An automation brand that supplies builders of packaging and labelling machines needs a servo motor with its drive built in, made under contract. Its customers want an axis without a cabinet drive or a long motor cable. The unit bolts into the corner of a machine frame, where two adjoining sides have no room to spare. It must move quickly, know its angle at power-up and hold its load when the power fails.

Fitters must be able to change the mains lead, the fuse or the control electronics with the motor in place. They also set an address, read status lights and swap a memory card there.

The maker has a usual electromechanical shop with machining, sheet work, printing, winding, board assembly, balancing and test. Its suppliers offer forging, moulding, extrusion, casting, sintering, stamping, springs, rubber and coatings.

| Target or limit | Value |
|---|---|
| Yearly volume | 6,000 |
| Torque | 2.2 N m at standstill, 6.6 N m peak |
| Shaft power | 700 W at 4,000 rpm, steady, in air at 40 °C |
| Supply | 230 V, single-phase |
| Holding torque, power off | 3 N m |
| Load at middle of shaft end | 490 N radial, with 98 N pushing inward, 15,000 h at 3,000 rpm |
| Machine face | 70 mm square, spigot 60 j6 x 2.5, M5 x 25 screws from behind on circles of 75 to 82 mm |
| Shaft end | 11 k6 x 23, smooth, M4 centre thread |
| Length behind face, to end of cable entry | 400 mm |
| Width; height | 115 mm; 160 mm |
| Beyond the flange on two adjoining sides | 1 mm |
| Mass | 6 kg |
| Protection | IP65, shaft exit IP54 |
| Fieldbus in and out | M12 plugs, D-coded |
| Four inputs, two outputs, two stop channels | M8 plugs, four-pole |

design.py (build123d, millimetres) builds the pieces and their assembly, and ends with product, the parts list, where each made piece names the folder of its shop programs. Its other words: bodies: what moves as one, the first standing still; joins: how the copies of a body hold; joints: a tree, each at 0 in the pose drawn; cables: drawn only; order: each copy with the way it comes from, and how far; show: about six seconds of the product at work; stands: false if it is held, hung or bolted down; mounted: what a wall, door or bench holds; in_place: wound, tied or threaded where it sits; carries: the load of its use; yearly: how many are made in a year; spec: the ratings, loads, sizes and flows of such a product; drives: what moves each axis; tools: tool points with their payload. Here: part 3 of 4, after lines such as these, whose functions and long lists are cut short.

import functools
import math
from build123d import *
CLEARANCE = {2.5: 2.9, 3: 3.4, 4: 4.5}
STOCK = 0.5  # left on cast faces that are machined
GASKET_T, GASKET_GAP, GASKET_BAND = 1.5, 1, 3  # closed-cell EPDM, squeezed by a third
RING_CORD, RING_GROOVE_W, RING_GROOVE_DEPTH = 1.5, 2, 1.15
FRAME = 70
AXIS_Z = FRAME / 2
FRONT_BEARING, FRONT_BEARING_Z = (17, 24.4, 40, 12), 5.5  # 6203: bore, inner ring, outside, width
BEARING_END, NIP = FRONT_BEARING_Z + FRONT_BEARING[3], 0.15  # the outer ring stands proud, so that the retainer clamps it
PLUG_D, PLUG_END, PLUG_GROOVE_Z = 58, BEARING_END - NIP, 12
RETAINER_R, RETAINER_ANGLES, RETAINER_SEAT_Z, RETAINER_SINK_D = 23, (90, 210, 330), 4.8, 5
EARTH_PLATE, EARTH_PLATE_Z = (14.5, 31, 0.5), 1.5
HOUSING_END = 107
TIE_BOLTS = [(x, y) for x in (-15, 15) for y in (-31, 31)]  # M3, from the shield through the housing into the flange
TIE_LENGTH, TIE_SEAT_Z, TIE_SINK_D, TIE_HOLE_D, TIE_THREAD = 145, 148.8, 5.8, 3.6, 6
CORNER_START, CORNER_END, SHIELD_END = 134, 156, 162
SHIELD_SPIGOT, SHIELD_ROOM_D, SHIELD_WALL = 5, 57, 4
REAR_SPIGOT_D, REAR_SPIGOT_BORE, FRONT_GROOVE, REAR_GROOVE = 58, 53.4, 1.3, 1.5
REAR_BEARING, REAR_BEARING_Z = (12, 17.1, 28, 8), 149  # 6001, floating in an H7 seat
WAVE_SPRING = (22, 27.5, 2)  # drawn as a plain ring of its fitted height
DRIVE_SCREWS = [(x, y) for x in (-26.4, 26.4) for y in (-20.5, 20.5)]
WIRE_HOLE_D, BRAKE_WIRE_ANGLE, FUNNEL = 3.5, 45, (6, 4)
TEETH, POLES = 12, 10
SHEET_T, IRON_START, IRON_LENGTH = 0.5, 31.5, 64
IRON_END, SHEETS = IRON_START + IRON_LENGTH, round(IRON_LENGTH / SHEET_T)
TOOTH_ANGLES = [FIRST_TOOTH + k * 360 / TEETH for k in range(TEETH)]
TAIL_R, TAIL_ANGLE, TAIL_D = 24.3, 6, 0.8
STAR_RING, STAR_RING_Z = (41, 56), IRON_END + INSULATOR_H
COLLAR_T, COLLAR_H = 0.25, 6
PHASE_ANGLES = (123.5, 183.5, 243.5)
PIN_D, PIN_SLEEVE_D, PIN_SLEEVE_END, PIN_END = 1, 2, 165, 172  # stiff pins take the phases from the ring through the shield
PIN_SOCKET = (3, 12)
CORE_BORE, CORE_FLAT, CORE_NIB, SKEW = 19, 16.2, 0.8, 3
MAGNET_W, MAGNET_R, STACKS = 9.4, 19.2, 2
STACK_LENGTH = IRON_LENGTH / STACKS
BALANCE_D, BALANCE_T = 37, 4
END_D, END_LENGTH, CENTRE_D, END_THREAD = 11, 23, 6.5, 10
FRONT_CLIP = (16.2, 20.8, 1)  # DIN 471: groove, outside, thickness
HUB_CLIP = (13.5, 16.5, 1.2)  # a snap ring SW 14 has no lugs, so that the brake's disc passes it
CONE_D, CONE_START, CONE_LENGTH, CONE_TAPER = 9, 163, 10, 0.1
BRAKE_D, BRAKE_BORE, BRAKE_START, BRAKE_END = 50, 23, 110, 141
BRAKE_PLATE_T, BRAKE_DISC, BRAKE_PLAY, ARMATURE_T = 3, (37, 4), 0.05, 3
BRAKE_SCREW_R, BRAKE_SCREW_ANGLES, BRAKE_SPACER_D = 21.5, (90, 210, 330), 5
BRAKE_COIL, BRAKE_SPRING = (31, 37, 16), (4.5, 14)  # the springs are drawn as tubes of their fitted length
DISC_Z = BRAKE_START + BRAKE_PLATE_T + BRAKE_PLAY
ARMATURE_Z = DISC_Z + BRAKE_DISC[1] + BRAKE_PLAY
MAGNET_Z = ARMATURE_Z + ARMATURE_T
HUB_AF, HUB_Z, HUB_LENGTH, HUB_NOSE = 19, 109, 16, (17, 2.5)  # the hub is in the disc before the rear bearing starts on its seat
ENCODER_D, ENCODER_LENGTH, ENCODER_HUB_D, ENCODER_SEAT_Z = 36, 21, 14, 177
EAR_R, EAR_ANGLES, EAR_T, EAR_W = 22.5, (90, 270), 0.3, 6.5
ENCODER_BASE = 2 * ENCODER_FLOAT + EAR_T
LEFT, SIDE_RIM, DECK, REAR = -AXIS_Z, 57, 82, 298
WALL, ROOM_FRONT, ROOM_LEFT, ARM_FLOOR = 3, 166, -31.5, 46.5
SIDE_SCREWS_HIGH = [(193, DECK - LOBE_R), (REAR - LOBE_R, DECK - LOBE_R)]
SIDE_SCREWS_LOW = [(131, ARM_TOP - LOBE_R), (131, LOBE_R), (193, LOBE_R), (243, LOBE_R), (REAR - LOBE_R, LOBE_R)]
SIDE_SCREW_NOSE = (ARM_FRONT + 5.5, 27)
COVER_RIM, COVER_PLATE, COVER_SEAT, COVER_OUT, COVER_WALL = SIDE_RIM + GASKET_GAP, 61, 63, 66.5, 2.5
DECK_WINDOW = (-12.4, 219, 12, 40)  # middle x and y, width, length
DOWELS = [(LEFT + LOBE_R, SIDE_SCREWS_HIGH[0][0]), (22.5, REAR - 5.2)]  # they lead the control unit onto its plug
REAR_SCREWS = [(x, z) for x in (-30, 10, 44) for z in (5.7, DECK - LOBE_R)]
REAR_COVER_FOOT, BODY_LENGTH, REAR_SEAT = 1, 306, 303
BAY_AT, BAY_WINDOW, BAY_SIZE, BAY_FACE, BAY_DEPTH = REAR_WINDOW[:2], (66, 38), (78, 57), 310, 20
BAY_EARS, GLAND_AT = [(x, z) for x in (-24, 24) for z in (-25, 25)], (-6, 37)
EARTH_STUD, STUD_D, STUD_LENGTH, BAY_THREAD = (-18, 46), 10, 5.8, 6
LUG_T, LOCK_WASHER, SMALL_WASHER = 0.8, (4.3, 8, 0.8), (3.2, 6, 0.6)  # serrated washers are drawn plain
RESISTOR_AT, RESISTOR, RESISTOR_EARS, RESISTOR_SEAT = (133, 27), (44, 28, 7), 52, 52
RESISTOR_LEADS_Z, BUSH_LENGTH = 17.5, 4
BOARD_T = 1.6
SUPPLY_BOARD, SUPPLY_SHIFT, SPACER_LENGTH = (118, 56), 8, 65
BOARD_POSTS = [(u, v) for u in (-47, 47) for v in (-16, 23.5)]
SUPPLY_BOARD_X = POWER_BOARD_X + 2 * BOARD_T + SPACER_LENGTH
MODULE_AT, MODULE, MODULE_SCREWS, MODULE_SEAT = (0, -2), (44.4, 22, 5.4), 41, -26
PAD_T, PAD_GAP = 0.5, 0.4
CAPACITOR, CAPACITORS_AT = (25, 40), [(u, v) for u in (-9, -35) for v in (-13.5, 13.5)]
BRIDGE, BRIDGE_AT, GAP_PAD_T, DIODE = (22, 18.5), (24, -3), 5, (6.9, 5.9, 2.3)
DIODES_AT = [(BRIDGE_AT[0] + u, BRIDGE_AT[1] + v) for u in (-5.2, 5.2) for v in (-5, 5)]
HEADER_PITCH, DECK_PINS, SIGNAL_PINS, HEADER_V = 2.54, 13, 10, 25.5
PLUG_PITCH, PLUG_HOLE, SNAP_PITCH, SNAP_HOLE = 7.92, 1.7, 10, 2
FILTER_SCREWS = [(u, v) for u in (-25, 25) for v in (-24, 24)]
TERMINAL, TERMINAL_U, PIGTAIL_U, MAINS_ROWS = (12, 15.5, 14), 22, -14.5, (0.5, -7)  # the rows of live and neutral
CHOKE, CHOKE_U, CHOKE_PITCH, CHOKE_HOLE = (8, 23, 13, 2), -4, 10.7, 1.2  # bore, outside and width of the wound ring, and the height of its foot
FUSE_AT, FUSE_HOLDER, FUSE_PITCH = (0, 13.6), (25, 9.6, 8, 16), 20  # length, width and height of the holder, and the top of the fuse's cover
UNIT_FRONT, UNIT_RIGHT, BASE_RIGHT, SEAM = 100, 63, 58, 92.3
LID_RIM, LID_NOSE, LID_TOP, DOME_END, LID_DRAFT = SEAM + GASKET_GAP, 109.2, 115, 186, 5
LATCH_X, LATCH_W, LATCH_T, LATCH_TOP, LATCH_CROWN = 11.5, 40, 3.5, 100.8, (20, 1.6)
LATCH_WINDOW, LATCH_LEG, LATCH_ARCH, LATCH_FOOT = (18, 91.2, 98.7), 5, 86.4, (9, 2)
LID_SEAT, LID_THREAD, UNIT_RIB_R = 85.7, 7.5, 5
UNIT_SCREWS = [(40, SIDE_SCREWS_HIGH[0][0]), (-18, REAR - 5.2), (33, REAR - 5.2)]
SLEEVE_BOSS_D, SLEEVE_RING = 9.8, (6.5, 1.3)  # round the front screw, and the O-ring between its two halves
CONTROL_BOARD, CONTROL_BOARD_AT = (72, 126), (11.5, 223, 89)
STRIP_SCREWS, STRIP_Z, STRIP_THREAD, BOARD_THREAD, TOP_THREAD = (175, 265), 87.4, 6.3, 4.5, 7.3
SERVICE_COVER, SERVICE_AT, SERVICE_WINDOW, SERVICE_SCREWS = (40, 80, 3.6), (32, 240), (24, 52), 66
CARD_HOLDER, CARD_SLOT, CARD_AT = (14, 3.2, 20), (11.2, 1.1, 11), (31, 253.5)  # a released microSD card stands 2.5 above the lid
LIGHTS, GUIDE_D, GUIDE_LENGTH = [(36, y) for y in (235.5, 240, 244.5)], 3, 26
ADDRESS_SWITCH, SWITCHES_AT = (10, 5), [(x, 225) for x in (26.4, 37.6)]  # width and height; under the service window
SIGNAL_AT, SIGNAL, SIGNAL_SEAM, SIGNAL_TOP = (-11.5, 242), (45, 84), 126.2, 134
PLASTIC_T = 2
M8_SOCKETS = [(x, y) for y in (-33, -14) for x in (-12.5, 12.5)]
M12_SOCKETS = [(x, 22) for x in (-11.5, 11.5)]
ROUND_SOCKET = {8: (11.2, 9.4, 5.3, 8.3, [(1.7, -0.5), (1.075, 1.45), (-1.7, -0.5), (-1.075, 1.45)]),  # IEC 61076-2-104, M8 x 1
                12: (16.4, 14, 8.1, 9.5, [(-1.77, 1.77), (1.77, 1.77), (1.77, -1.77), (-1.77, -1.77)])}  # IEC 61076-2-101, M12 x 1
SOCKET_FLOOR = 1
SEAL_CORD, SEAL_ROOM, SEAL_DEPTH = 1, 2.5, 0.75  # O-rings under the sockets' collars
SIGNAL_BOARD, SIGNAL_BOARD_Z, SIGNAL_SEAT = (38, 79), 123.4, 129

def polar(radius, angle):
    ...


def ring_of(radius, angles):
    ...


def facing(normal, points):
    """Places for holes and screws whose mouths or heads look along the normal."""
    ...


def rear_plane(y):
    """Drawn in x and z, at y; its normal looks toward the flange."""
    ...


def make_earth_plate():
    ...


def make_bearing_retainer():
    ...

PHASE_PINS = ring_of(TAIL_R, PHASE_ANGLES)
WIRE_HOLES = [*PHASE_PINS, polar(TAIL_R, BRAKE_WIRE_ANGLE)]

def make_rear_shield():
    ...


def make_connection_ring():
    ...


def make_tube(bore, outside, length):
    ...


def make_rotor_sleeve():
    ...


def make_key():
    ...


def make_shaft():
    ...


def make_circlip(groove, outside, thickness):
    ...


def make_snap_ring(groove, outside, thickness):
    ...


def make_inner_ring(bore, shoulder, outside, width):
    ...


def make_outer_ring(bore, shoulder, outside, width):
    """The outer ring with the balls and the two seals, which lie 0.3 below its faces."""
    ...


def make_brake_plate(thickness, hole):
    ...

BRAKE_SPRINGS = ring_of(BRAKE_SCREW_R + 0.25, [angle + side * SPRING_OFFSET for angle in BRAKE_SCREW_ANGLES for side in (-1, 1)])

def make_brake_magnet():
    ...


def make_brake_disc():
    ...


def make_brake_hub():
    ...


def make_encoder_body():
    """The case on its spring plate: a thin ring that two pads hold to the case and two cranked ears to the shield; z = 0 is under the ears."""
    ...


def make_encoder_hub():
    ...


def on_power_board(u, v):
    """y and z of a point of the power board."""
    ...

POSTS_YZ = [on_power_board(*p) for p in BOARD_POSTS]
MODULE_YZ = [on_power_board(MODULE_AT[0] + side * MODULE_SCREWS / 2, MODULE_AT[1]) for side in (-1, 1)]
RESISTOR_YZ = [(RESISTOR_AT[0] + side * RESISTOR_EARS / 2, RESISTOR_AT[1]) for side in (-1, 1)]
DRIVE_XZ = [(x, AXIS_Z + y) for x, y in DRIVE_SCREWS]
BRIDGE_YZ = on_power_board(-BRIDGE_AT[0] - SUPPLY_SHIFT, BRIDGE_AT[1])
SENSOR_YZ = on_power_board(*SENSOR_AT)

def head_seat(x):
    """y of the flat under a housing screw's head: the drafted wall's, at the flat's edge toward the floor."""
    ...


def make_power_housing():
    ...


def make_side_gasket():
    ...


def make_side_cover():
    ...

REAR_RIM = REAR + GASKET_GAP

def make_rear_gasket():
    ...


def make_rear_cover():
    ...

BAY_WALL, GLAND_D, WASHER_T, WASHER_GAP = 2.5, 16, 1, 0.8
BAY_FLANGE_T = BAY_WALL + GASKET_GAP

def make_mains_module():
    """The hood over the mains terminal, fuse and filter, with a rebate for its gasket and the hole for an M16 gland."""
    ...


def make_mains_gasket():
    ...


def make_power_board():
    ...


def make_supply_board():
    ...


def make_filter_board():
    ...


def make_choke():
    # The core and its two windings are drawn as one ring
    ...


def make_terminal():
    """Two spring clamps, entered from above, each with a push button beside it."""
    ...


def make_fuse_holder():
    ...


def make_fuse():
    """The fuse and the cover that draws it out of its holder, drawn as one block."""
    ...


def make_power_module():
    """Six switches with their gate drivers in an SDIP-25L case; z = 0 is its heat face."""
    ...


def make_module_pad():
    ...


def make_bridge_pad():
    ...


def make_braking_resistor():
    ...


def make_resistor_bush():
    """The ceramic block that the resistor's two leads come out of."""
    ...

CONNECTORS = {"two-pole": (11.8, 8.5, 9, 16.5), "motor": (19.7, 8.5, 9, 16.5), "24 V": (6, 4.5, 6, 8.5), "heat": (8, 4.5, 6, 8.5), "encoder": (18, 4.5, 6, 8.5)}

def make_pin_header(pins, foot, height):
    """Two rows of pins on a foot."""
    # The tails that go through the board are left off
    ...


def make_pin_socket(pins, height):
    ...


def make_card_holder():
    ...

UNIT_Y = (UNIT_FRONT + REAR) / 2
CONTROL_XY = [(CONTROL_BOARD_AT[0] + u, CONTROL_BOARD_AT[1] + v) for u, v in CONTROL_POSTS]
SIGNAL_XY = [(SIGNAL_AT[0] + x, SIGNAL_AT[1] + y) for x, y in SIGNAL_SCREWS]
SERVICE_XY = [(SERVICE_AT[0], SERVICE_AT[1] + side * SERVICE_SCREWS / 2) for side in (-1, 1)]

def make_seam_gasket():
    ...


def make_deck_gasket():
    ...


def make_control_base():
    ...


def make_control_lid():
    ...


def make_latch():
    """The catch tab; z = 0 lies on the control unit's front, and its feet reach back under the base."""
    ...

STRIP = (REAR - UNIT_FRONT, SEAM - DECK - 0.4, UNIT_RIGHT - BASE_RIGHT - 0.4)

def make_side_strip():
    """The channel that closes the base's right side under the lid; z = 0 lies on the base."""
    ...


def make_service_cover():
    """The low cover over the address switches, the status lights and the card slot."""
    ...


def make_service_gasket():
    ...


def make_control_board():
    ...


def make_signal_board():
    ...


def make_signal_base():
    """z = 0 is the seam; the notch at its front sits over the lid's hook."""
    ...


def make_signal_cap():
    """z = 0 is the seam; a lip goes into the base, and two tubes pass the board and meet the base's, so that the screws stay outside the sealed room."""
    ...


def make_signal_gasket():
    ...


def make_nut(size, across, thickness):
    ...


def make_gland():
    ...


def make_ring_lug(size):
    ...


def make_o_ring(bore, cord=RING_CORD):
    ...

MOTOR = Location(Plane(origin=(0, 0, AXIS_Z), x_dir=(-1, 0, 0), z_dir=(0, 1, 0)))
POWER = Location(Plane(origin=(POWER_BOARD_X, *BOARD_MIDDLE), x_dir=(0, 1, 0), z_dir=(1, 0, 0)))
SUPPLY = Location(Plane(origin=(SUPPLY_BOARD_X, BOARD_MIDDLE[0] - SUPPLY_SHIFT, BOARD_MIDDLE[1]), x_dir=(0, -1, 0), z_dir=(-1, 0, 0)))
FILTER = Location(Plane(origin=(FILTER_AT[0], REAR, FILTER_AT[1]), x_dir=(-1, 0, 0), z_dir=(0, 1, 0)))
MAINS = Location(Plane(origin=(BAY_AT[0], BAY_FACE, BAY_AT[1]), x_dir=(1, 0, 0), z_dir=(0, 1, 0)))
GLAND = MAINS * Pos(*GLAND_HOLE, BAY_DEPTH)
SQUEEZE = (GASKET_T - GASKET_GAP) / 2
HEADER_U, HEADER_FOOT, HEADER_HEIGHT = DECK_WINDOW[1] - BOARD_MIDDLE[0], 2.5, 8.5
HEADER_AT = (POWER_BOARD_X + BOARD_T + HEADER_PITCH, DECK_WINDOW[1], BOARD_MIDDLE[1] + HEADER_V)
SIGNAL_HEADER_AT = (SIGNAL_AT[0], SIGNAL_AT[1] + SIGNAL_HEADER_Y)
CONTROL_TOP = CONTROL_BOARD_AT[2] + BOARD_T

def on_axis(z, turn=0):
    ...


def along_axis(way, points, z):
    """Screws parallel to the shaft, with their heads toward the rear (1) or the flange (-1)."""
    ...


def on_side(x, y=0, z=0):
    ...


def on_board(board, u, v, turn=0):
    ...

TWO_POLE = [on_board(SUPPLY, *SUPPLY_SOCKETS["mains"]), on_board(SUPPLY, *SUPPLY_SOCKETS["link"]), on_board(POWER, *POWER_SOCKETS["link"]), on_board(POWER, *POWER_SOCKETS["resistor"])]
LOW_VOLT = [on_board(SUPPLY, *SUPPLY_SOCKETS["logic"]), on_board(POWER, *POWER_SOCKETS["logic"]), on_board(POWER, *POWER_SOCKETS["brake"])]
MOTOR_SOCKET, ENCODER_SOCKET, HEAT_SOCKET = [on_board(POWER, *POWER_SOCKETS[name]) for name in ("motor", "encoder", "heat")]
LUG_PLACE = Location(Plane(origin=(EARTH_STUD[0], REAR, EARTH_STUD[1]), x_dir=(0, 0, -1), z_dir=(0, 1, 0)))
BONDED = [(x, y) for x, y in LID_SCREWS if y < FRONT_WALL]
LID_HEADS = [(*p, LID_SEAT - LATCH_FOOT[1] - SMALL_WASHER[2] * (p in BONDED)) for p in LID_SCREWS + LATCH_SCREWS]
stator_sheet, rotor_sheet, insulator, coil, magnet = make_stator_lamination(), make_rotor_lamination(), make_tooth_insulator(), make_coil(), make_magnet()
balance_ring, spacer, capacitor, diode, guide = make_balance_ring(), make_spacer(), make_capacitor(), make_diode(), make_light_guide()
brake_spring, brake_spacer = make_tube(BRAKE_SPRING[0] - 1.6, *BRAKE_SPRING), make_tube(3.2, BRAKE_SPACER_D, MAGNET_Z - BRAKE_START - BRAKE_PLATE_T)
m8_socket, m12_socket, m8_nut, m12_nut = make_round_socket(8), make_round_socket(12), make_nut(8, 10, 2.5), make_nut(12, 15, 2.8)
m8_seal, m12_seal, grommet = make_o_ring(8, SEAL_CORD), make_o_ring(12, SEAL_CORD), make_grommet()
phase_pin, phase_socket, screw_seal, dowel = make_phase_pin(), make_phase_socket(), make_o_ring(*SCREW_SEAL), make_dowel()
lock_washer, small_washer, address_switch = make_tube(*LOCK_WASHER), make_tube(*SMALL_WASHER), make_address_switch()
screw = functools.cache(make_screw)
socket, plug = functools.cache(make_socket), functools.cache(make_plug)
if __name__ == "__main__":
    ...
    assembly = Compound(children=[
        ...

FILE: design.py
        Pos(0, EARTH_PLATE_Z, FRAME) * make_earth_plate(),  # Earth plate-1
        on_axis(PLUG_GROOVE_Z + RING_GROOVE_W / 2) * make_o_ring(55.5),  # Flange O-ring-1
        on_axis(FRONT_BEARING_Z) * make_outer_ring(*FRONT_BEARING),  # Front bearing outer ring-1
        on_axis(FRONT_BEARING_Z) * make_inner_ring(*FRONT_BEARING),  # Front bearing inner ring-1
        on_axis(BEARING_END) * make_bearing_retainer(),  # Bearing retainer-1
        *[place * screw("cap", 2.5, 16) for place in along_axis(-1, ring_of(RETAINER_R, RETAINER_ANGLES), RETAINER_SEAT_Z)],  # Retainer screw
        *[on_axis(IRON_START + k * SHEET_T, angle) * stator_sheet for angle in TOOTH_ANGLES for k in range(SHEETS)],  # Stator lamination
        *[on_axis(z, angle) * Rot(flip, 0, 0) * insulator for angle in TOOTH_ANGLES for z, flip in ((IRON_START, 180), (IRON_END, 0))],  # Tooth insulator
        *[on_axis(IRON_START, angle) * coil for angle in TOOTH_ANGLES],  # Coil
        on_axis(STAR_RING_Z) * make_connection_ring(),  # Connection ring-1
        on_axis(STAR_RING_Z) * make_tube(STAR_RING[1] + 0.06, STAR_RING[1] + 0.06 + 2 * COLLAR_T, COLLAR_H),  # Insulating collar-1
        *[MOTOR * Pos(*p) * phase_pin for p in PHASE_PINS],  # Phase pin
        *[MOTOR * Pos(*p, PIN_SLEEVE_END) * phase_socket for p in PHASE_PINS],  # Phase socket
        MOTOR * make_shaft(),  # Shaft-1
        *[on_axis(IRON_START + k * SHEET_T, SKEW * (k * STACKS // SHEETS)) * rotor_sheet for k in range(SHEETS)],  # Rotor lamination
        *[on_axis(IRON_START + s * STACK_LENGTH, SKEW * s + k * 360 / POLES) * magnet for s in range(STACKS) for k in range(POLES)],  # Magnet
        on_axis(IRON_START) * make_rotor_sleeve(),  # Rotor sleeve-1
        *[on_axis(z) * balance_ring for z in (IRON_START - BALANCE_T, IRON_END)],  # Balance ring
        on_axis(FRONT_BEARING_Z - FRONT_CLIP[2], 180) * make_circlip(*FRONT_CLIP),  # Front circlip-1
        MOTOR * make_key(),  # Key-1
        on_axis(HUB_Z) * make_brake_hub(),  # Brake hub-1
        on_axis(HUB_Z + HUB_LENGTH) * make_snap_ring(*HUB_CLIP),  # Hub circlip-1
        MOTOR * make_rear_shield(),  # Rear shield-1
        on_axis(HOUSING_END - SHIELD_SPIGOT + FRONT_GROOVE + RING_GROOVE_W / 2) * make_o_ring(59.5),  # Housing O-ring-1

        on_axis(SHIELD_END + REAR_GROOVE + RING_GROOVE_W / 2) * make_o_ring(55.5),  # Flange O-ring-2
        *[MOTOR * Pos(*p, SHIELD_END + STOCK) * grommet for p in WIRE_HOLES],  # Grommet
        *[MOTOR * Pos(*p, SHIELD_END - SEAL_DEPTH / 2) * screw_seal for p in DRIVE_SCREWS],  # Screw seal
        *[place * screw("cap", 3, TIE_LENGTH) for place in along_axis(1, TIE_BOLTS, TIE_SEAT_Z)],  # Shield screw
        on_axis(REAR_BEARING_Z) * make_outer_ring(*REAR_BEARING),  # Rear bearing outer ring-1
        on_axis(REAR_BEARING_Z) * make_inner_ring(*REAR_BEARING),  # Rear bearing inner ring-1
        on_axis(REAR_BEARING_Z + REAR_BEARING[3]) * make_tube(*WAVE_SPRING),  # Wave spring-1
        on_axis(MAGNET_Z) * make_brake_magnet(),  # Brake magnet-1
        on_axis(MAGNET_Z + 1) * make_tube(*BRAKE_COIL[:2], BRAKE_COIL[2] - 1),  # Brake coil-1
        *[MOTOR * Pos(*p, MAGNET_Z) * brake_spring for p in BRAKE_SPRINGS],  # Brake spring
        *[MOTOR * Pos(*p, BRAKE_START + BRAKE_PLATE_T) * brake_spacer for p in ring_of(BRAKE_SCREW_R, BRAKE_SCREW_ANGLES)],  # Brake spacer
        on_axis(ARMATURE_Z) * make_brake_plate(ARMATURE_T, BRAKE_SPACER_D + 0.1),  # Brake armature-1
        on_axis(DISC_Z) * make_brake_disc(),  # Brake disc-1
        on_axis(BRAKE_START) * make_brake_plate(BRAKE_PLATE_T, CLEARANCE[3]),  # Brake counterplate-1
        *[place * screw("cap", 3, 40) for place in along_axis(-1, ring_of(BRAKE_SCREW_R, BRAKE_SCREW_ANGLES), BRAKE_START)],  # Brake screw
        on_axis(SHIELD_END + STOCK) * make_encoder_body(),  # Encoder body-1
        on_axis(CONE_START) * make_encoder_hub(),  # Encoder hub-1
        on_axis(ENCODER_SEAT_Z) * screw("cap", 3, 12),  # Encoder screw-1
        *[place * screw("cap", 3, 6) for place in along_axis(1, ring_of(EAR_R, EAR_ANGLES), SHIELD_END + STOCK + EAR_T)],  # Short screw
        Location() * make_power_housing(),  # Power housing-1
        *[place * screw("cap", 4, 12) for place in facing((0, 1, 0), [(x, head_seat(x), z) for x, z in DRIVE_XZ])],  # Housing screw
        *[Pos(*p, DECK) * dowel for p in DOWELS],  # Dowel
        on_side(MODULE_SEAT, *SENSOR_YZ) * Rot(0, 0, 90) * make_ring_lug(3),  # Heat sensor-1
        on_side(MODULE_SEAT + LUG_T, *SENSOR_YZ) * screw("cap", 3, 5),  # Sensor screw-1
        on_side(MODULE_SEAT - 0.05, *on_power_board(*MODULE_AT)) * make_module_pad(),  # Module pad-1
        on_side(MODULE_SEAT + PAD_GAP, *on_power_board(*MODULE_AT)) * make_power_module(),  # Power module-1
        *[on_side(MODULE_SEAT + PAD_GAP + MODULE[2], *p) * screw("button", 3, 10) for p in MODULE_YZ],  # Module screw
        POWER * make_power_board(),  # Power board-1
        Pos(*HEADER_AT) * Rot(0, 0, 90) * make_pin_header(DECK_PINS, HEADER_FOOT, HEADER_HEIGHT),  # Drive header-1
        *[on_board(POWER, *p) * spacer for p in BOARD_POSTS],  # Board spacer
        SUPPLY * make_supply_board(),  # Supply board-1
        *[on_side(SUPPLY_BOARD_X, *p) * screw("cap", 3, 6) for p in POSTS_YZ],  # Short screw
        *[on_board(SUPPLY, *p) * capacitor for p in CAPACITORS_AT],  # Link capacitor
        *[SUPPLY * Pos(*p) * Rot(180, 0, 0) * diode for p in DIODES_AT],  # Rectifier diode
        on_side((SUPPLY_BOARD_X + DIODE[2] + COVER_RIM - GAP_PAD_T) / 2, *BRIDGE_YZ) * make_bridge_pad(),  # Rectifier pad-1
        *[place * socket("two-pole") for place in TWO_POLE],  # Power socket
        *[place * plug("two-pole") for place in TWO_POLE],  # Power plug
        *[place * socket("24 V") for place in LOW_VOLT],  # Small socket
        *[place * plug("24 V") for place in LOW_VOLT],  # Small plug
        MOTOR_SOCKET * socket("motor"),  # Motor socket-1
        MOTOR_SOCKET * plug("motor"),  # Motor plug-1
        ENCODER_SOCKET * socket("encoder"),  # Encoder socket-1
        ENCODER_SOCKET * plug("encoder"),  # Encoder plug-1
        HEAT_SOCKET * socket("heat"),  # Sensor socket-1
        HEAT_SOCKET * plug("heat"),  # Sensor plug-1
        FILTER * make_filter_board(),  # Filter board-1
        on_board(FILTER, TERMINAL_U, sum(MAINS_ROWS) / 2) * make_terminal(),  # Mains terminal-1
        on_board(FILTER, CHOKE_U, sum(MAINS_ROWS) / 2) * make_choke(),  # Mains choke-1
        on_board(FILTER, *FUSE_AT) * make_fuse_holder(),  # Fuse holder-1
        on_board(FILTER, *FUSE_AT) * make_fuse(),  # Fuse-1
        *[on_board(FILTER, *p) * screw("cap", 2.5, 5) for p in FILTER_SCREWS],  # Filter screw
        on_side(ARM_FLOOR, *RESISTOR_AT) * make_braking_resistor(),  # Braking resistor-1
        on_side(ARM_FLOOR, *RESISTOR_AT) * make_resistor_bush(),  # Resistor bush-1
        *[on_side(ARM_FLOOR + RESISTOR[2], *p) * screw("cap", 3, 6) for p in RESISTOR_YZ],  # Short screw
        on_side(SIDE_RIM - SQUEEZE) * make_side_gasket(),  # Side gasket-1
        Location() * make_side_cover(),  # Side cover-1
        *[on_side(COVER_PLATE, *p) * screw("button", 3, 12) for p in SIDE_SCREWS_HIGH],  # Cover screw
        *[on_side(COVER_SEAT, *p) * screw("button", 3, 12) for p in (*SIDE_SCREWS_LOW, SIDE_SCREW_NOSE)],  # Cover screw
        Location(rear_plane(REAR_RIM + SQUEEZE)) * make_rear_gasket(),  # Rear gasket-1
        Location() * make_rear_cover(),  # Rear cover-1
        *[place * screw("button", 3, 10) for place in facing((0, 1, 0), [(x, REAR_SEAT, z) for x, z in REAR_SCREWS])],  # Rear screw
        LUG_PLACE * make_ring_lug(4),  # Earth lug-1
        LUG_PLACE * Pos(0, 0, LUG_T) * lock_washer,  # Lock washer-1
        LUG_PLACE * Pos(0, 0, LUG_T + LOCK_WASHER[2]) * screw("button", 4, 8),  # Earth screw-1
        MAINS * Pos(0, 0, -SQUEEZE) * make_mains_gasket(),  # Mains gasket-1
        MAINS * make_mains_module(),  # Mains module-1
        *[MAINS * Pos(*p, BAY_FLANGE_T) * screw("button", 3, 8) for p in BAY_EARS],  # Mains screw
        GLAND * Pos(0, 0, (WASHER_GAP - WASHER_T) / 2) * make_tube(GLAND_D, 19, WASHER_T),  # Gland seal-1
        GLAND * Pos(0, 0, WASHER_GAP) * make_gland(),  # Cable gland-1
        GLAND * Pos(0, 0, -BAY_WALL - 4) * Rot(0, 0, 30) * make_nut(GLAND_D, 20, 4),  # Gland nut-1
        Pos(*DECK_WINDOW[:2], DECK - SQUEEZE) * make_deck_gasket(),  # Deck gasket-1
        Location() * make_control_base(),  # Control base-1
        Pos(*CONTROL_BOARD_AT) * make_control_board(),  # Control board-1
        *[Pos(*p, CONTROL_TOP) * screw("cap", 2.5, 5) for p in CONTROL_XY],  # Board screw
        Pos(*HEADER_AT[:2], CONTROL_BOARD_AT[2]) * Rot(180, 0, 90) * make_pin_socket(DECK_PINS, 20),  # Drive socket-1
        Pos(*SIGNAL_HEADER_AT, CONTROL_TOP) * Rot(0, 0, 90) * make_pin_socket(SIGNAL_PINS, 8.5),  # Signal socket-1
        Pos(*CARD_AT, CONTROL_TOP) * make_card_holder(),  # Card holder-1
        *[Pos(*p, CONTROL_TOP) * address_switch for p in SWITCHES_AT],  # Address switch
        Pos(0, 0, SEAM - SQUEEZE) * make_seam_gasket(),  # Seam gasket-1
        Pos(*UNIT_SCREWS[0], SEAM + GASKET_GAP / 2) * make_o_ring(*SLEEVE_RING),  # Sleeve seal-1
        Location() * make_control_lid(),  # Control lid-1
        Location(rear_plane(UNIT_FRONT)) * Pos(LATCH_X, 0, 0) * make_latch(),  # Latch-1
        *[place * small_washer for place in facing((0, 0, -1), [(*p, LID_SEAT - LATCH_FOOT[1]) for p in BONDED])],  # Small lock washer
        *[place * screw("button", 3, 16) for place in facing((0, 0, -1), LID_HEADS)],  # Lid screw
        on_side(BASE_RIGHT, UNIT_Y, STRIP_Z) * make_side_strip(),  # Side strip-1
        *[on_side(BASE_RIGHT + STRIP[2] - 0.04, y, STRIP_Z) * screw("sunk", 3, 10) for y in STRIP_SCREWS],  # Sunk screw
        *[Pos(*p, LID_TOP) * lock_washer for p in UNIT_SCREWS],  # Unit washer
        *[Pos(*p, LID_TOP + LOCK_WASHER[2]) * screw("button", 4, 40) for p in UNIT_SCREWS],  # Unit screw
        Pos(*SERVICE_AT, LID_TOP - SQUEEZE) * make_service_gasket(),  # Service gasket-1
        Pos(*SERVICE_AT, LID_TOP) * make_service_cover(),  # Service cover-1
        *[Pos(*p, LID_TOP + SERVICE_COVER[2]) * guide for p in LIGHTS],  # Light guide
        *[Pos(*p, LID_TOP + SERVICE_COVER[2] - 0.04) * screw("sunk", 3, 10) for p in SERVICE_XY],  # Sunk screw
        Pos(*SIGNAL_HEADER_AT, LID_TOP - SQUEEZE) * make_signal_gasket(),  # Signal gasket-1
        Pos(*SIGNAL_AT, SIGNAL_SEAM) * make_signal_base(),  # Signal base-1
        Pos(*SIGNAL_AT, SIGNAL_SEAM) * make_signal_cap(),  # Signal cap-1
        Pos(*SIGNAL_AT, SIGNAL_BOARD_Z) * make_signal_board(),  # Signal board-1
        Pos(*SIGNAL_HEADER_AT, SIGNAL_BOARD_Z) * Rot(180, 0, 90) * make_pin_header(SIGNAL_PINS, 22, 30),  # Signal header-1
        *[Pos(*SIGNAL_AT, SIGNAL_TOP) * Pos(*p) * m8_socket for p in M8_SOCKETS],  # M8 socket
        *[Pos(*SIGNAL_AT, SIGNAL_TOP) * Pos(*p) * m12_socket for p in M12_SOCKETS],  # M12 socket
        *[Pos(*SIGNAL_AT, SIGNAL_TOP - SEAL_DEPTH / 2) * Pos(*p) * m8_seal for p in M8_SOCKETS],  # M8 seal
        *[Pos(*SIGNAL_AT, SIGNAL_TOP - SEAL_DEPTH / 2) * Pos(*p) * m12_seal for p in M12_SOCKETS],  # M12 seal
        *[Pos(*SIGNAL_AT, SIGNAL_TOP - PLASTIC_T - 2.5) * Pos(*p) * m8_nut for p in M8_SOCKETS],  # M8 nut
        *[Pos(*SIGNAL_AT, SIGNAL_TOP - PLASTIC_T - 2.8) * Pos(*p) * m12_nut for p in M12_SOCKETS],  # M12 nut
        *[Pos(*p, SIGNAL_SEAT) * screw("cap", 3, 20) for p in SIGNAL_XY],  # Signal screw
    ])


def copies(name, count, first=1):
    return [f"{name}-{k}" for k in range(first, first + count)]


def made(name, material, finish, **more):
    return {name: {"folder": name.lower().replace(" ", "_"), "material": material, "finish": finish, **more}}


def bought(name, what, finish="zinc steel", material=None, grams=None, **more):
    return {name: {"bought": what, "finish": finish, **({"material": material} if material else {}), **({"grams": grams} if grams else {}), **more}}


def thread(male, d, pitch, start, end):
    return {"male": male, "d": d, "pitch": pitch, "from": [0, 0, start], "to": [0, 0, end]}


def put(names, way=None, travel=30):
    names = [names] if isinstance(names, str) else names
    return {"put": names, "from": way, "travel": travel} if way else {"put": names}


def group(name, *steps):
    return {"group": name, "steps": list(steps)}


FRONT, BACK, RIGHT, LEFTWARD, ABOVE, BELOW = [0, -1, 0], [0, 1, 0], [1, 0, 0], [-1, 0, 0], [0, 0, 1], [0, 0, -1]
CASTING, PAINT, POLYMER, RUBBER = "aluminium A380", "#1b1b1d paint", "PC-ABS V0", "rubber NBR"
BRAKE = "spring-applied holding brake 3 N m, 24 V 7 W, 50 x 31, air gap 0.1, with cable notches"
BALLAST = "self-limiting PTC braking resistor 70 ohm 20 W, 600 V, metal-clad, with thermal cut-off by its own rise of resistance"
ENCODER = "optical sin/cos encoder, 128 periods, absolute over one turn, 5 V, 36 x 21, with spring plate"
SEGMENTS = [copies("Stator lamination", SHEETS, k * SHEETS + 1) for k in range(TEETH)]
CORE = copies("Rotor lamination", SHEETS)
MAGNETS = copies("Magnet", STACKS * POLES)
ROTOR = ["Shaft-1", *CORE, *MAGNETS, "Rotor sleeve-1", *copies("Balance ring", 2), "Front circlip-1", "Hub circlip-1", "Key-1", "Brake hub-1", "Brake disc-1",
         "Front bearing inner ring-1", "Rear bearing inner ring-1", "Encoder hub-1", "Encoder screw-1"]
ROUND_SOCKETS = [*copies("M8 socket", len(M8_SOCKETS)), *copies("M12 socket", len(M12_SOCKETS))]
ON_POWER_BOARD = ["Drive header-1", "Power socket-3", "Power socket-4", "Small socket-2", "Small socket-3", "Motor socket-1", "Encoder socket-1", "Sensor socket-1"]
DIODES, GUIDES = copies("Rectifier diode", len(DIODES_AT)), copies("Light guide", len(LIGHTS))
ON_SUPPLY_BOARD = [*copies("Link capacitor", len(CAPACITORS_AT)), "Power socket-1", "Power socket-2", "Small socket-1"]
PINS, PIN_SOCKETS = copies("Phase pin", len(PHASE_PINS)), copies("Phase socket", len(PHASE_PINS))


def in_motor(radius, angle, z):
    x, y = polar(radius, angle)
    return [-x, z, AXIS_Z + y]


def plug_pin(place, kind, along):
    return list((place * Pos(along, 0, CONNECTORS[kind][3])).position)


def cable(d, finish, *points):
    return {"d": d, "finish": finish, "through": [["frame", list(point), list(way)] for point, way in points]}


def phase_lead(angle, pin, finish, between):
    """From the socket on a phase pin past the encoder to the motor plug."""
    start = PIN_SLEEVE_END + PIN_SOCKET[1]
    return cable(1.8, finish, (in_motor(TAIL_R, angle, start), BACK), (in_motor(TAIL_R, angle, start + 3), BACK), *between, (plug_pin(MOTOR_SOCKET, "motor", pin), LEFTWARD))


def on_filter(u, v, height=0):
    return list((FILTER * Pos(u, v, height)).position)


def pigtail(side, v, finish, *loop):
    """From the filter board in a loop of slack to the mains plug on the supply board."""
    x, y, z = on_filter(PIGTAIL_U, v)
    return cable(2, finish, ((x, y, z), FRONT), ((x - 7, y - 7, z), LEFTWARD), *loop, (plug_pin(TWO_POLE[0], "two-pole", side * PLUG_PITCH / 2), RIGHT))


def pair(d, start, end, pitch, finishes, *between):
    return [cable(d, finish, (plug_pin(*start, side * pitch / 2), LEFTWARD), *[((p[0] + side * d / 2, p[1], p[2] - side * d / 2), way) for p, way in between], (plug_pin(*end, side * pitch / 2), LEFTWARD))
            for side, finish in zip((-1, 1), finishes)]


GLAND_MOUTH, GLAND_FOOT = [[GLAND_AT[0], BAY_FACE + BAY_DEPTH + WASHER_GAP + along, GLAND_AT[1]] for along in (25, -7)]

product = {
    "name": "Servo motor with integrated drive, 70 mm flange, brake and fieldbus control unit",
    "yearly": 6000,
    "pieces": {
        **made("Front flange", CASTING, "aluminium", inside=PAINT),
        **made("Stator housing", CASTING, PAINT),
        **made("Rear shield", CASTING, PAINT),
        **made("Power housing", CASTING, PAINT),
        **made("Side cover", CASTING, PAINT),
        **made("Rear cover", CASTING, PAINT),
        **made("Control base", CASTING, PAINT),
        **made("Control lid", CASTING, PAINT),
        **made("Earth plate", "aluminium 5052-H32", "aluminium"),
        **made("Bearing retainer", "structural steel S355", "zinc steel"),
        **made("Shaft", "steel C45", "steel"),
        **made("Stator lamination", "electrical steel M400-50A", "steel"),
        **made("Rotor lamination", "electrical steel M400-50A", "steel"),
        **made("Tooth insulator", "PPS-GF40", "#b9a47c plastic"),
        **made("Rotor sleeve", "stainless steel 304", "stainless steel"),
        **made("Balance ring", "brass C360", "brass"),
        **made("Latch", "PA6-GF30", "#1e1e20 plastic"),
        **made("Side strip", POLYMER, "#1e1e20 plastic"),
        **made("Service cover", POLYMER, "#26262a plastic"),
        **made("Signal base", POLYMER, "#2e2e34 plastic"),
        **made("Signal cap", POLYMER, "#2e2e34 plastic"),
        **made("Mains module", POLYMER, "#2e2e34 plastic"),
        # Foam is closed-cell EPDM, and the pads are heat-conducting silicone
        **{name: piece for gasket in ("Side", "Rear", "Mains", "Deck", "Seam", "Service", "Signal") for name, piece in made(f"{gasket} gasket", "foam", "black rubber").items()},
        **made("Module pad", "silicone", "#c98f9a rubber"),
        **made("Rectifier pad", "silicone", "#c98f9a rubber"),
        **{name: piece for board in ("Connection ring", "Filter board", "Supply board", "Power board", "Control board", "Signal board") for name, piece in made(board, "FR4", "#1d6b3a plastic").items()},
        **bought("Coil", "enamelled copper wire 0.6 mm, grade 1, class F, 36 turns wound on the tooth over an aramid slot liner", "copper", "copper", 14.5),
        **bought("Phase pin", "brass terminal pin 1 x 71, tinned, in a 2 mm silicone-glass sleeve, 10 A", "#e6dfc8 plastic", "brass", 0.7),
        **bought("Phase socket", "insulated crimp socket for a 1 mm pin, 600 V 10 A", "white plastic", "brass", 0.3),
        **bought("Magnet", "NdFeB magnet N42SH, 9.4 x 3 x 32, nickel-plated", "nickel", "steel", 6.3),
        # Both bearings are sealed on both sides and greased for life
        **bought("Front bearing outer ring", "BEARING 6203", "steel"),
        **bought("Front bearing inner ring", "BEARING 6203", "blackened steel"),
        **bought("Rear bearing outer ring", "BEARING 6001", "steel"),
        **bought("Rear bearing inner ring", "BEARING 6001", "steel"),
        **bought("Insulating collar", "aramid insulating paper 0.25 x 6, class H", "#e6dfc8 plastic", "card", 0.2),
        **bought("Grommet", "silicone funnel grommet for a 3.5 hole, bore 2", "black rubber", "silicone"),
        **bought("Key", "parallel key DIN 6885 A 3 x 3 x 12", "steel", "steel"),
        **bought("Wave spring", "wave spring washer 22 x 27.5, free height 3.2, 80 N at 2.0", "steel", "spring steel", 1),
        **bought("Front circlip", "circlip DIN 471 17 x 1", "blackened steel", "spring steel", 0.8, flexible=True),
        **bought("Hub circlip", "snap ring for shafts SW 14, 1.2 thick, without lugs", "blackened steel", "spring steel", 0.6, flexible=True),
        **bought("Flange O-ring", "ORING 55.5x1.5", "black rubber", RUBBER),
        **bought("Housing O-ring", "ORING 59.5x1.5", "black rubber", RUBBER),
        **bought("Screw seal", "ORING 5x1", "black rubber", RUBBER),
        **bought("Dowel", "locating pin 4 h8 x 16 with a knurled foot and a tapered nose", "stainless steel", "stainless steel"),
        **bought("Brake magnet", BRAKE, "zinc steel", "steel", 194),
        **bought("Brake coil", BRAKE, "copper", "copper", 31),
        **bought("Brake spring", BRAKE, "steel", "spring steel", 0.5),
        **bought("Brake spacer", BRAKE, "steel", "steel", 0.7),
        **bought("Brake armature", BRAKE, "steel", "steel", 34),
        **bought("Brake counterplate", BRAKE, "steel", "steel", 35),
        **bought("Brake disc", BRAKE, "#5a4a38 plastic", "bakelite", 7),
        **bought("Brake hub", "hexagon hub 19 x 16 for the holding brake, with a coned nose, bore 14 H7 with keyway", "steel", "steel", 18),
        **bought("Encoder body", ENCODER, "#2456a4 plastic", "aluminium", 55),
        **bought("Encoder hub", ENCODER, "steel", "steel", 15),
        **bought("Power module", "three-phase IGBT power module with gate drivers STGIPS15C60-H, 600 V 15 A", "black plastic", "bakelite", 13),
        **bought("Rectifier diode", "rectifier diode S8MC, 1000 V 8 A", "black plastic", "bakelite", 0.2),
        **bought("Link capacitor", "electrolytic capacitor 270 uF 450 V, 105 C, ripple 1.5 A, snap-in 25 x 40", "#20345c plastic", "aluminium", 28),
        **bought("Braking resistor", BALLAST, "aluminium", "aluminium", 30),
        **bought("Resistor bush", BALLAST, "white plastic", "ceramic", 0.3),
        **bought("Power socket", "board socket Hirose DF63, 2 poles at 7.92, 630 V 12 A", "white plastic", "PA6", 1),
        **bought("Power plug", "keyed plug Hirose DF63, 2 poles at 7.92, 630 V 12 A", "white plastic", "PA6", 1.2),
        **bought("Motor socket", "board socket Hirose DF63, 3 poles at 7.92, 630 V 12 A", "white plastic", "PA6", 1.5),
        **bought("Motor plug", "keyed plug Hirose DF63, 3 poles at 7.92, 630 V 12 A", "white plastic", "PA6", 2),
        **bought("Small socket", "board socket JST B2B-PH, 2 A", "white plastic", "PA6", 0.2),
        **bought("Small plug", "keyed plug JST PHR-2, 2 A", "white plastic", "PA6", 0.2),
        **bought("Encoder socket", "board socket JST B8B-PH, 2 A", "white plastic", "PA6", 0.6),
        **bought("Encoder plug", "keyed plug JST PHR-8, 2 A", "white plastic", "PA6", 0.6),
        **bought("Heat sensor", "NTC temperature sensor 10 kohm in an insulated M3 ring lug, with its lead", "tin", "copper", 1),
        **bought("Sensor socket", "board socket JST B3B-PH, 2 A", "white plastic", "PA6", 0.3),
        **bought("Sensor plug", "keyed plug JST PHR-3, 2 A", "white plastic", "PA6", 0.3),
        **bought("Mains terminal", "push-in terminal block for boards, 2 poles at 7.5, top entry, 630 V 24 A, to 2.5 mm2", "#4c9a4a plastic", "PA6", 4),
        **bought("Mains choke", "common-mode choke on a ring core, 2 x 0.7 mH, 250 V 8 A, upright", "copper", "copper", 16),
        **bought("Fuse holder", "fuse holder for boards, 5 x 20, 250 V 10 A, with pull-out cover", "black plastic", "PA6", 2),
        **bought("Fuse", "fuse T10A H, 250 V, 5 x 20, in the pull-out cover of its holder", "black plastic", "PA6", 3),
        **bought("Card holder", "upright push-push microSD holder, raised, 20 high", "steel", "PA6", 1.5),
        **bought("Address switch", "rotary coded switch for boards, 16 positions, 10 x 10, set by screwdriver", "black plastic", "PA6", 0.7),
        **bought("Drive header", "right-angle pin header 2 x 13, 2.54 mm", "black plastic", "PA6", 2),
        **bought("Drive socket", "elevated pin socket 2 x 13, 2.54 mm", "black plastic", "PA6", 5),
        **bought("Signal header", "stacking pin header 2 x 10, 2.54 mm", "black plastic", "PA6", 5),
        **bought("Signal socket", "pin socket 2 x 10, 2.54 mm", "black plastic", "PA6", 2),
        **bought("M8 socket", "female panel socket M8 x 1, IEC 61076-2-104, 4 poles, A-coded, for boards, IP67", "nickel", "brass", 5,
                 threads=[thread(True, 8, 0.5, 0, -7), thread(False, 8, 1, ROUND_SOCKET[8][3], SOCKET_FLOOR + 1.5)]),
        **bought("M12 socket", "female panel socket M12 x 1, IEC 61076-2-101, 4 poles, D-coded, for boards, IP67", "nickel", "brass", 11,
                 threads=[thread(True, 12, 1, 0, -7), thread(False, 12, 1, ROUND_SOCKET[12][3], SOCKET_FLOOR + 1.5)]),
        **bought("M8 nut", "panel nut M8 x 0.5", "nickel", "brass", 0.8, threads=[thread(False, 8, 0.5, 2.5, 0)]),
        **bought("M12 nut", "panel nut M12 x 1", "nickel", "brass", 2, threads=[thread(False, 12, 1, 2.8, 0)]),
        **bought("M8 seal", "ORING 8x1", "black rubber", RUBBER),
        **bought("M12 seal", "ORING 12x1", "black rubber", RUBBER),
        **bought("Sleeve seal", "ORING 6.5x1.3", "black rubber", RUBBER),
        **bought("Gland seal", "sealing washer 16 x 19 x 1", "black rubber", RUBBER),
        **bought("Light guide", "rigid light guide 3 x 26", "clear", "PC", 0.2),
        **bought("Cable gland", "cable gland M16 x 1.5 for 4 to 8 mm, IP68", "dark grey plastic", "PA6", 7, threads=[thread(True, 16, 1.5, 0, -8)]),
        **bought("Gland nut", "gland lock nut M16 x 1.5", "dark grey plastic", "PA6", 1, threads=[thread(False, 16, 1.5, 4, 0)]),
        **bought("Earth lug", "ring terminal M4, 1 mm2", "tin", "copper", 0.8),
        **bought("Lock washer", "serrated lock washer DIN 6798 A4.3", "zinc steel", "spring steel", 0.2),
        **bought("Unit washer", "serrated lock washer DIN 6798 A4.3, captive on its screw", "zinc steel", "spring steel", 0.2),
        **bought("Small lock washer", "serrated lock washer DIN 6798 A3.2, captive on its screw", "zinc steel", "spring steel", 0.1),
        **bought("Board spacer", "hexagon spacer M3 x 65, male and female", "nickel", "brass", 13, threads=[thread(True, 3, 0.5, 0, -8), thread(False, 3, 0.5, SPACER_LENGTH, SPACER_LENGTH - 8)]),
        # Screws come with a locking patch, which also seals the retainer's threads; those that carry the earth are bare
        **bought("Retainer screw", "ISO4762 M2.5x16", "blackened steel"),
        **bought("Board screw", "ISO4762 M2.5x5"),
        **bought("Filter screw", "ISO4762 M2.5x5"),
        **bought("Sensor screw", "ISO4762 M3x5"),
        **bought("Short screw", "ISO4762 M3x6"),
        **bought("Encoder screw", "ISO4762 M3x12"),
        **bought("Signal screw", "ISO4762 M3x20"),
        **bought("Brake screw", "ISO4762 M3x40"),
        **bought("Earth screw", "ISO7380 M4x8"),
        **bought("Housing screw", "ISO4762 M4x12"),
        **bought("Shield screw", "motor tie bolt M3 x 145, class 10.9, hexagon socket head", "zinc steel", "steel", threads=[thread(True, 3, 0.5, 18 - TIE_LENGTH, -TIE_LENGTH)]),
        **bought("Mains screw", "ISO7380 M3x8"),
        **bought("Module screw", "ISO7380 M3x10"),
        **bought("Rear screw", "ISO7380 M3x10"),
        **bought("Cover screw", "ISO7380 M3x12"),
        **bought("Lid screw", "ISO7380 M3x16"),
        **bought("Unit screw", "ISO7380 M4x40"),
        **bought("Sunk screw", "ISO10642 M3x10"),
    },
    # The brake's disc also floats on its hub, and its armature lifts by 0.1; both are drawn released and fixed
    "bodies": {"frame": ["Stator housing-1"], "rotor": ROTOR},

    "joins": [
        # Varnish bonds each stack, and short laser seams at the middle of their backs close the segments into a ring
        *[[a, b, "glue"] for stack in (*SEGMENTS, CORE) for a, b in zip(stack, stack[1:])],
        *[[SEGMENTS[k - 1][SHEETS // 2], SEGMENTS[k][SHEETS // 2], "weld"] for k in range(TEETH)],
        # The ring is shrunk and bonded into the housing over its whole length; the bond is listed at each stack's middle sheet
        *[[stack[SHEETS // 2], "Stator housing-1", "glue"] for stack in SEGMENTS],
        # The impregnating varnish bonds insulators and coils all round; one face of each is listed
        *[[f"Tooth insulator-{2 * k + 1 + end}", SEGMENTS[k][-end], "glue"] for k in range(TEETH) for end in (0, 1)],
        *[[f"Coil-{k + 1}", f"Tooth insulator-{2 * k + 1}", "glue"] for k in range(TEETH)],
        *[[name, "Connection ring-1", "solder"] for name in (*copies("Coil", TEETH), *PINS)],
        # The whole core is pressed on its knurled seat; its first and last sheets are listed
        *[[name, "Shaft-1", "press"] for name in (CORE[0], CORE[-1], "Balance ring-1", "Balance ring-2", "Brake hub-1", "Front bearing inner ring-1", "Rear bearing inner ring-1")],
        # The magnets are bonded to the core's flats and into the sleeve; the bond to the many sheets is listed at the balance ring beside them
        *[[name, other, "glue"] for k, name in enumerate(MAGNETS) for other in (f"Balance ring-{k // POLES + 1}", "Rotor sleeve-1")],
        *[[name, "Service cover-1", "glue"] for name in GUIDES],
        ["Earth plate-1", "Stator housing-1", "glue"],
        *[[name, "Power housing-1", "press"] for name in copies("Dowel", len(DOWELS))],
        # An ultrasonic weld closes the signal module
        ["Signal cap-1", "Signal base-1", "weld"],
        *[[name, "Power board-1", "solder"] for name in (*ON_POWER_BOARD, "Power module-1")],
        *[[name, "Supply board-1", "solder"] for name in (*ON_SUPPLY_BOARD, *DIODES)],
        *[[name, "Control board-1", "solder"] for name in ("Drive socket-1", "Signal socket-1", "Card holder-1", *copies("Address switch", len(SWITCHES_AT)))],
        *[[name, "Filter board-1", "solder"] for name in ("Mains terminal-1", "Mains choke-1", "Fuse holder-1")],
        *[[name, "Signal board-1", "solder"] for name in (*ROUND_SOCKETS, "Signal header-1")],
        # The plugs are pushed in by hand and held by their contacts and latches
        *[[f"{kind} plug-{k}", f"{kind} socket-{k}", "press"] for kind, count in (("Power", 4), ("Small", 3), ("Motor", 1), ("Encoder", 1), ("Sensor", 1)) for k in range(1, count + 1)],
        *[[socket, pin, "press"] for socket, pin in zip(PIN_SOCKETS, PINS)],
        ["Fuse-1", "Fuse holder-1", "press"],
    ],
    "joints": [{"name": "shaft", "type": "hinge", "on": "frame", "moves": "rotor", "at": [0, 0, AXIS_Z], "axis": [0, 1, 0]}],
    # 0.72 N m/A and 1.4 ohm a phase: 3.1 A at stall, 9.2 A peak; 4000 rpm rated. The rated torque is that at stall, and falls to 1.7 N m at 4000 rpm
    "drives": [{"joint": "shaft", "by": ["Coil-1", "Magnet-1"], "rated": 2.2, "peak": 6.6, "speed": 24000, "brake": True}],
    "tools": [{"on": "Shaft-1", "at": [0, -END_LENGTH / 2, AXIS_Z], "payload_kg": 50}],
    "carries": [{"on": ["Shaft-1"], "newtons": 490}],
    # Mains, 230 V 6 A: mains lead, gland and terminal, filter board (fuse T10A H, surge limiter, X and Y capacitors, common-mode choke), Power plug-1, supply board (inrush limiter, rectifier, link capacitors).
    # Earth: the mains lead's third wire goes to the stud on the power housing. The motor's castings and both covers are screwed to it on bare machined faces, the control unit through serrated washers, and the filter board on bare lands.
    # Link, 325 V 2.6 A: supply board, link leads, power board. The power module feeds the three phase leads and pins, 3.1 A and 9.2 A peak; the chopper feeds the braking resistor, 5.6 A in pulses.
    # 24 V 0.5 A, from a 0.9 A converter on the supply board: logic leads, power board. A transistor there switches the brake through the brake lead: 0.3 A to lift it, then half the voltage to hold it. The field sockets get 0.25 A.
    # 5 V 0.6 A: step-down converter on the power board, for the encoder, the current sensors and, through the drive header, the control board, which makes 3.3 V 0.4 A from it.
    # 15 V 40 mA for the gate drivers: isolated converter on the power board. Inputs, outputs and fieldbus: M8 and M12 sockets, signal board, signal header, control board.
    # Encoder, 5 V 60 mA: encoder cable, power board, drive header, control board. Phase currents, link voltage and the module's short-circuit trip, which the controller's break input latches, go the same way.
    # Heat: the sensor on the module's seat goes the same way too; the controller cuts the current back from 80 C, stops at 90 C, and works the winding's temperature out from this reading, the currents and the speed.
    # Stop: two 24 V channels enter at M8 socket-4. One feeds the gate drivers' converter and the other the isolator of their signals; either cuts the torque. The controller sees this and lets the brake shut by its springs.
    # The brake lead and the sensor's have two wires in their sheaths, the encoder cable eight and the mains lead three.
    "cables": [
        *[phase_lead(*lead) for lead in zip(PHASE_ANGLES, (-PLUG_PITCH, 0, PLUG_PITCH), ("black rubber", "brown rubber", "grey rubber"),
                                            ([((14, 191, 45), (0, 0.3, -1))], [((17, 198, 35), (-1, 0.6, 0.1))], [((14, 198, 17), (0.2, 1, 0.5)), ((15, 207, 27), (0, 0.3, 1))]))],
        cable(2, "white rubber", (in_motor(TAIL_R - 2, BRAKE_WIRE_ANGLE, BRAKE_END), BACK), (in_motor(TAIL_R, BRAKE_WIRE_ANGLE, SHIELD_END - 9), BACK), (in_motor(TAIL_R, BRAKE_WIRE_ANGLE, SHIELD_END + 7), BACK),
              ((-4, 190, 56), BACK), ((1, 225, 54), BACK), ((4, 255, 58), BACK), (plug_pin(LOW_VOLT[2], "24 V", 0), LEFTWARD)),
        cable(3, "grey rubber", (in_motor(12, 80, SHIELD_END + STOCK + ENCODER_BASE + ENCODER_LENGTH), BACK), ((5, 208, 51), BACK), ((5, 234, 63), BACK), (plug_pin(ENCODER_SOCKET, "encoder", 0), LEFTWARD)),
        cable(1.2, "black rubber", ((MODULE_SEAT + 1.8, SENSOR_YZ[0], SENSOR_YZ[1] + 13), ABOVE), ((-24, 264, 65), (0, -0.5, 1)), ((-17, 260.5, 73), RIGHT), ((-6.5, 260.5, 73.5), RIGHT), ((-2, 260.5, 69), BELOW),
              (plug_pin(HEAT_SOCKET, "heat", 0), LEFTWARD)),
        *pair(2, (TWO_POLE[1], "two-pole"), (TWO_POLE[2], "two-pole"), PLUG_PITCH, ("red rubber", "blue rubber"),
              ((7.5, 228, 50), (0, 1, 0.1)), ((8, 248, 47.5), BACK), ((6, 261.5, 37), (-0.2, 0, -1)), ((4, 248, 27), (0.2, -1, -0.1)), ((10.5, 224.5, 18.5), (0.5, -1, -0.3))),
        *pair(1.2, (LOW_VOLT[0], "24 V"), (LOW_VOLT[1], "24 V"), 2, ("black rubber", "red rubber"), ((20, 189, 57), (-1, 0.8, 0)), ((5, 222, 68), BACK), ((5, 265, 68), BACK)),
        *[cable(2, "white rubber", ((ARM_FLOOR + RESISTOR[2] / 2, RESISTOR_AT[0] + RESISTOR[0] / 2 + BUSH_LENGTH, RESISTOR_LEADS_Z + side * 1.5), BACK), ((ARM_FLOOR + 3, 167, 17 + side * 1.5), BACK), ((30, 182, 14 + side * 1.5), (-1, 0.7, 0)),
                ((9, 214, 11 + side * 1.2), BACK), ((9.5, 228 - side * 4, 13.5 + side * 1.2), (0, 1, 0.4)), (plug_pin(TWO_POLE[3], "two-pole", -side * PLUG_PITCH / 2), LEFTWARD)) for side in (-1, 1)],
        pigtail(-1, MAINS_ROWS[0], "brown rubber", ((16, 289, 38), (-1, 0, -0.3)), ((5.5, 285, 42.5), (-0.2, -0.7, 1)), ((15, 280, 50.5), RIGHT)),
        pigtail(1, MAINS_ROWS[1], "blue rubber", ((14, 291, 33), LEFTWARD), ((3.5, 288, 43.5), (0, -0.3, 1)), ((14, 284.5, 54), RIGHT)),
        *[cable(2, finish, ((GLAND_FOOT[0] + 0.8, GLAND_FOOT[1], GLAND_FOOT[2] + side * 1.5), FRONT), (on_filter(TERMINAL_U, v, BOARD_T + TERMINAL[2]), FRONT), (on_filter(TERMINAL_U, v, BOARD_T + TERMINAL[2] - 9), FRONT))
          for side, v, finish in zip((1, -1), MAINS_ROWS, ("brown rubber", "blue rubber"))],
        cable(2, "green and yellow rubber", ((GLAND_FOOT[0] - 1.6, GLAND_FOOT[1], GLAND_FOOT[2]), FRONT), ((-11.8, 315.5, 32), (-1, -0.7, -0.9)), ((EARTH_STUD[0], REAR + 8.5, 26.3), FRONT), ((EARTH_STUD[0], REAR + 1.8, EARTH_STUD[1] - 13), ABOVE)),
        cable(5.8, "light grey rubber", (GLAND_FOOT, BACK), (GLAND_MOUTH, BACK), ((18, 392, 80), (0.45, 0.2, 1)), ((53, 395, 119), (1, 0, 0.6)), ((93, 395, 139), (1, 0, 0.35)), ((126, 395, 139), (1, 0, -0.3))),
    ],
    # The bare housing is hot when it takes the stator, the wound stator is impregnated, and the rotor is balanced at its two rings; heating, impregnating and balancing are not listed
    # The rotor stands upright with the shaft's shoulder on the press's anvil; a fork keeps its flange from turning and carries no load, and a guide lowers the housed stator over it.
    # The shield goes on with its brake released by 24 V, and the shaft is turned until the hub is in the disc. A stepped ram takes the shield down, and presses the rear bearing by its inner ring through the shield's lip.
    # Once the tie bolts are tight, the motor rests on its flange. Without the tie bolts and the encoder, the rotor and its flange come out to the front again.
    "order": [
        group("front", put("Front flange-1"), put("Flange O-ring-1", BACK), put(["Front bearing outer ring-1", "Front bearing inner ring-1"], BACK), put("Bearing retainer-1", BACK), put(copies("Retainer screw", 3), FRONT)),
        *[group(f"segment {k + 1}", put(stack[0]), *[put(name, BACK, 2) for name in stack[1:]], put(f"Tooth insulator-{2 * k + 1}", FRONT, 10), put(f"Tooth insulator-{2 * k + 2}", BACK, 10),
                {"put": [f"Coil-{k + 1}"], "in_place": "wound"}) for k, stack in enumerate(SEGMENTS)],
        group("stator", put("@segment 1"), *[put(f"@segment {k + 1}", BACK, 80) for k in range(1, TEETH)], put("Connection ring-1", BACK), put("Insulating collar-1", BACK), put(PINS, BACK)),
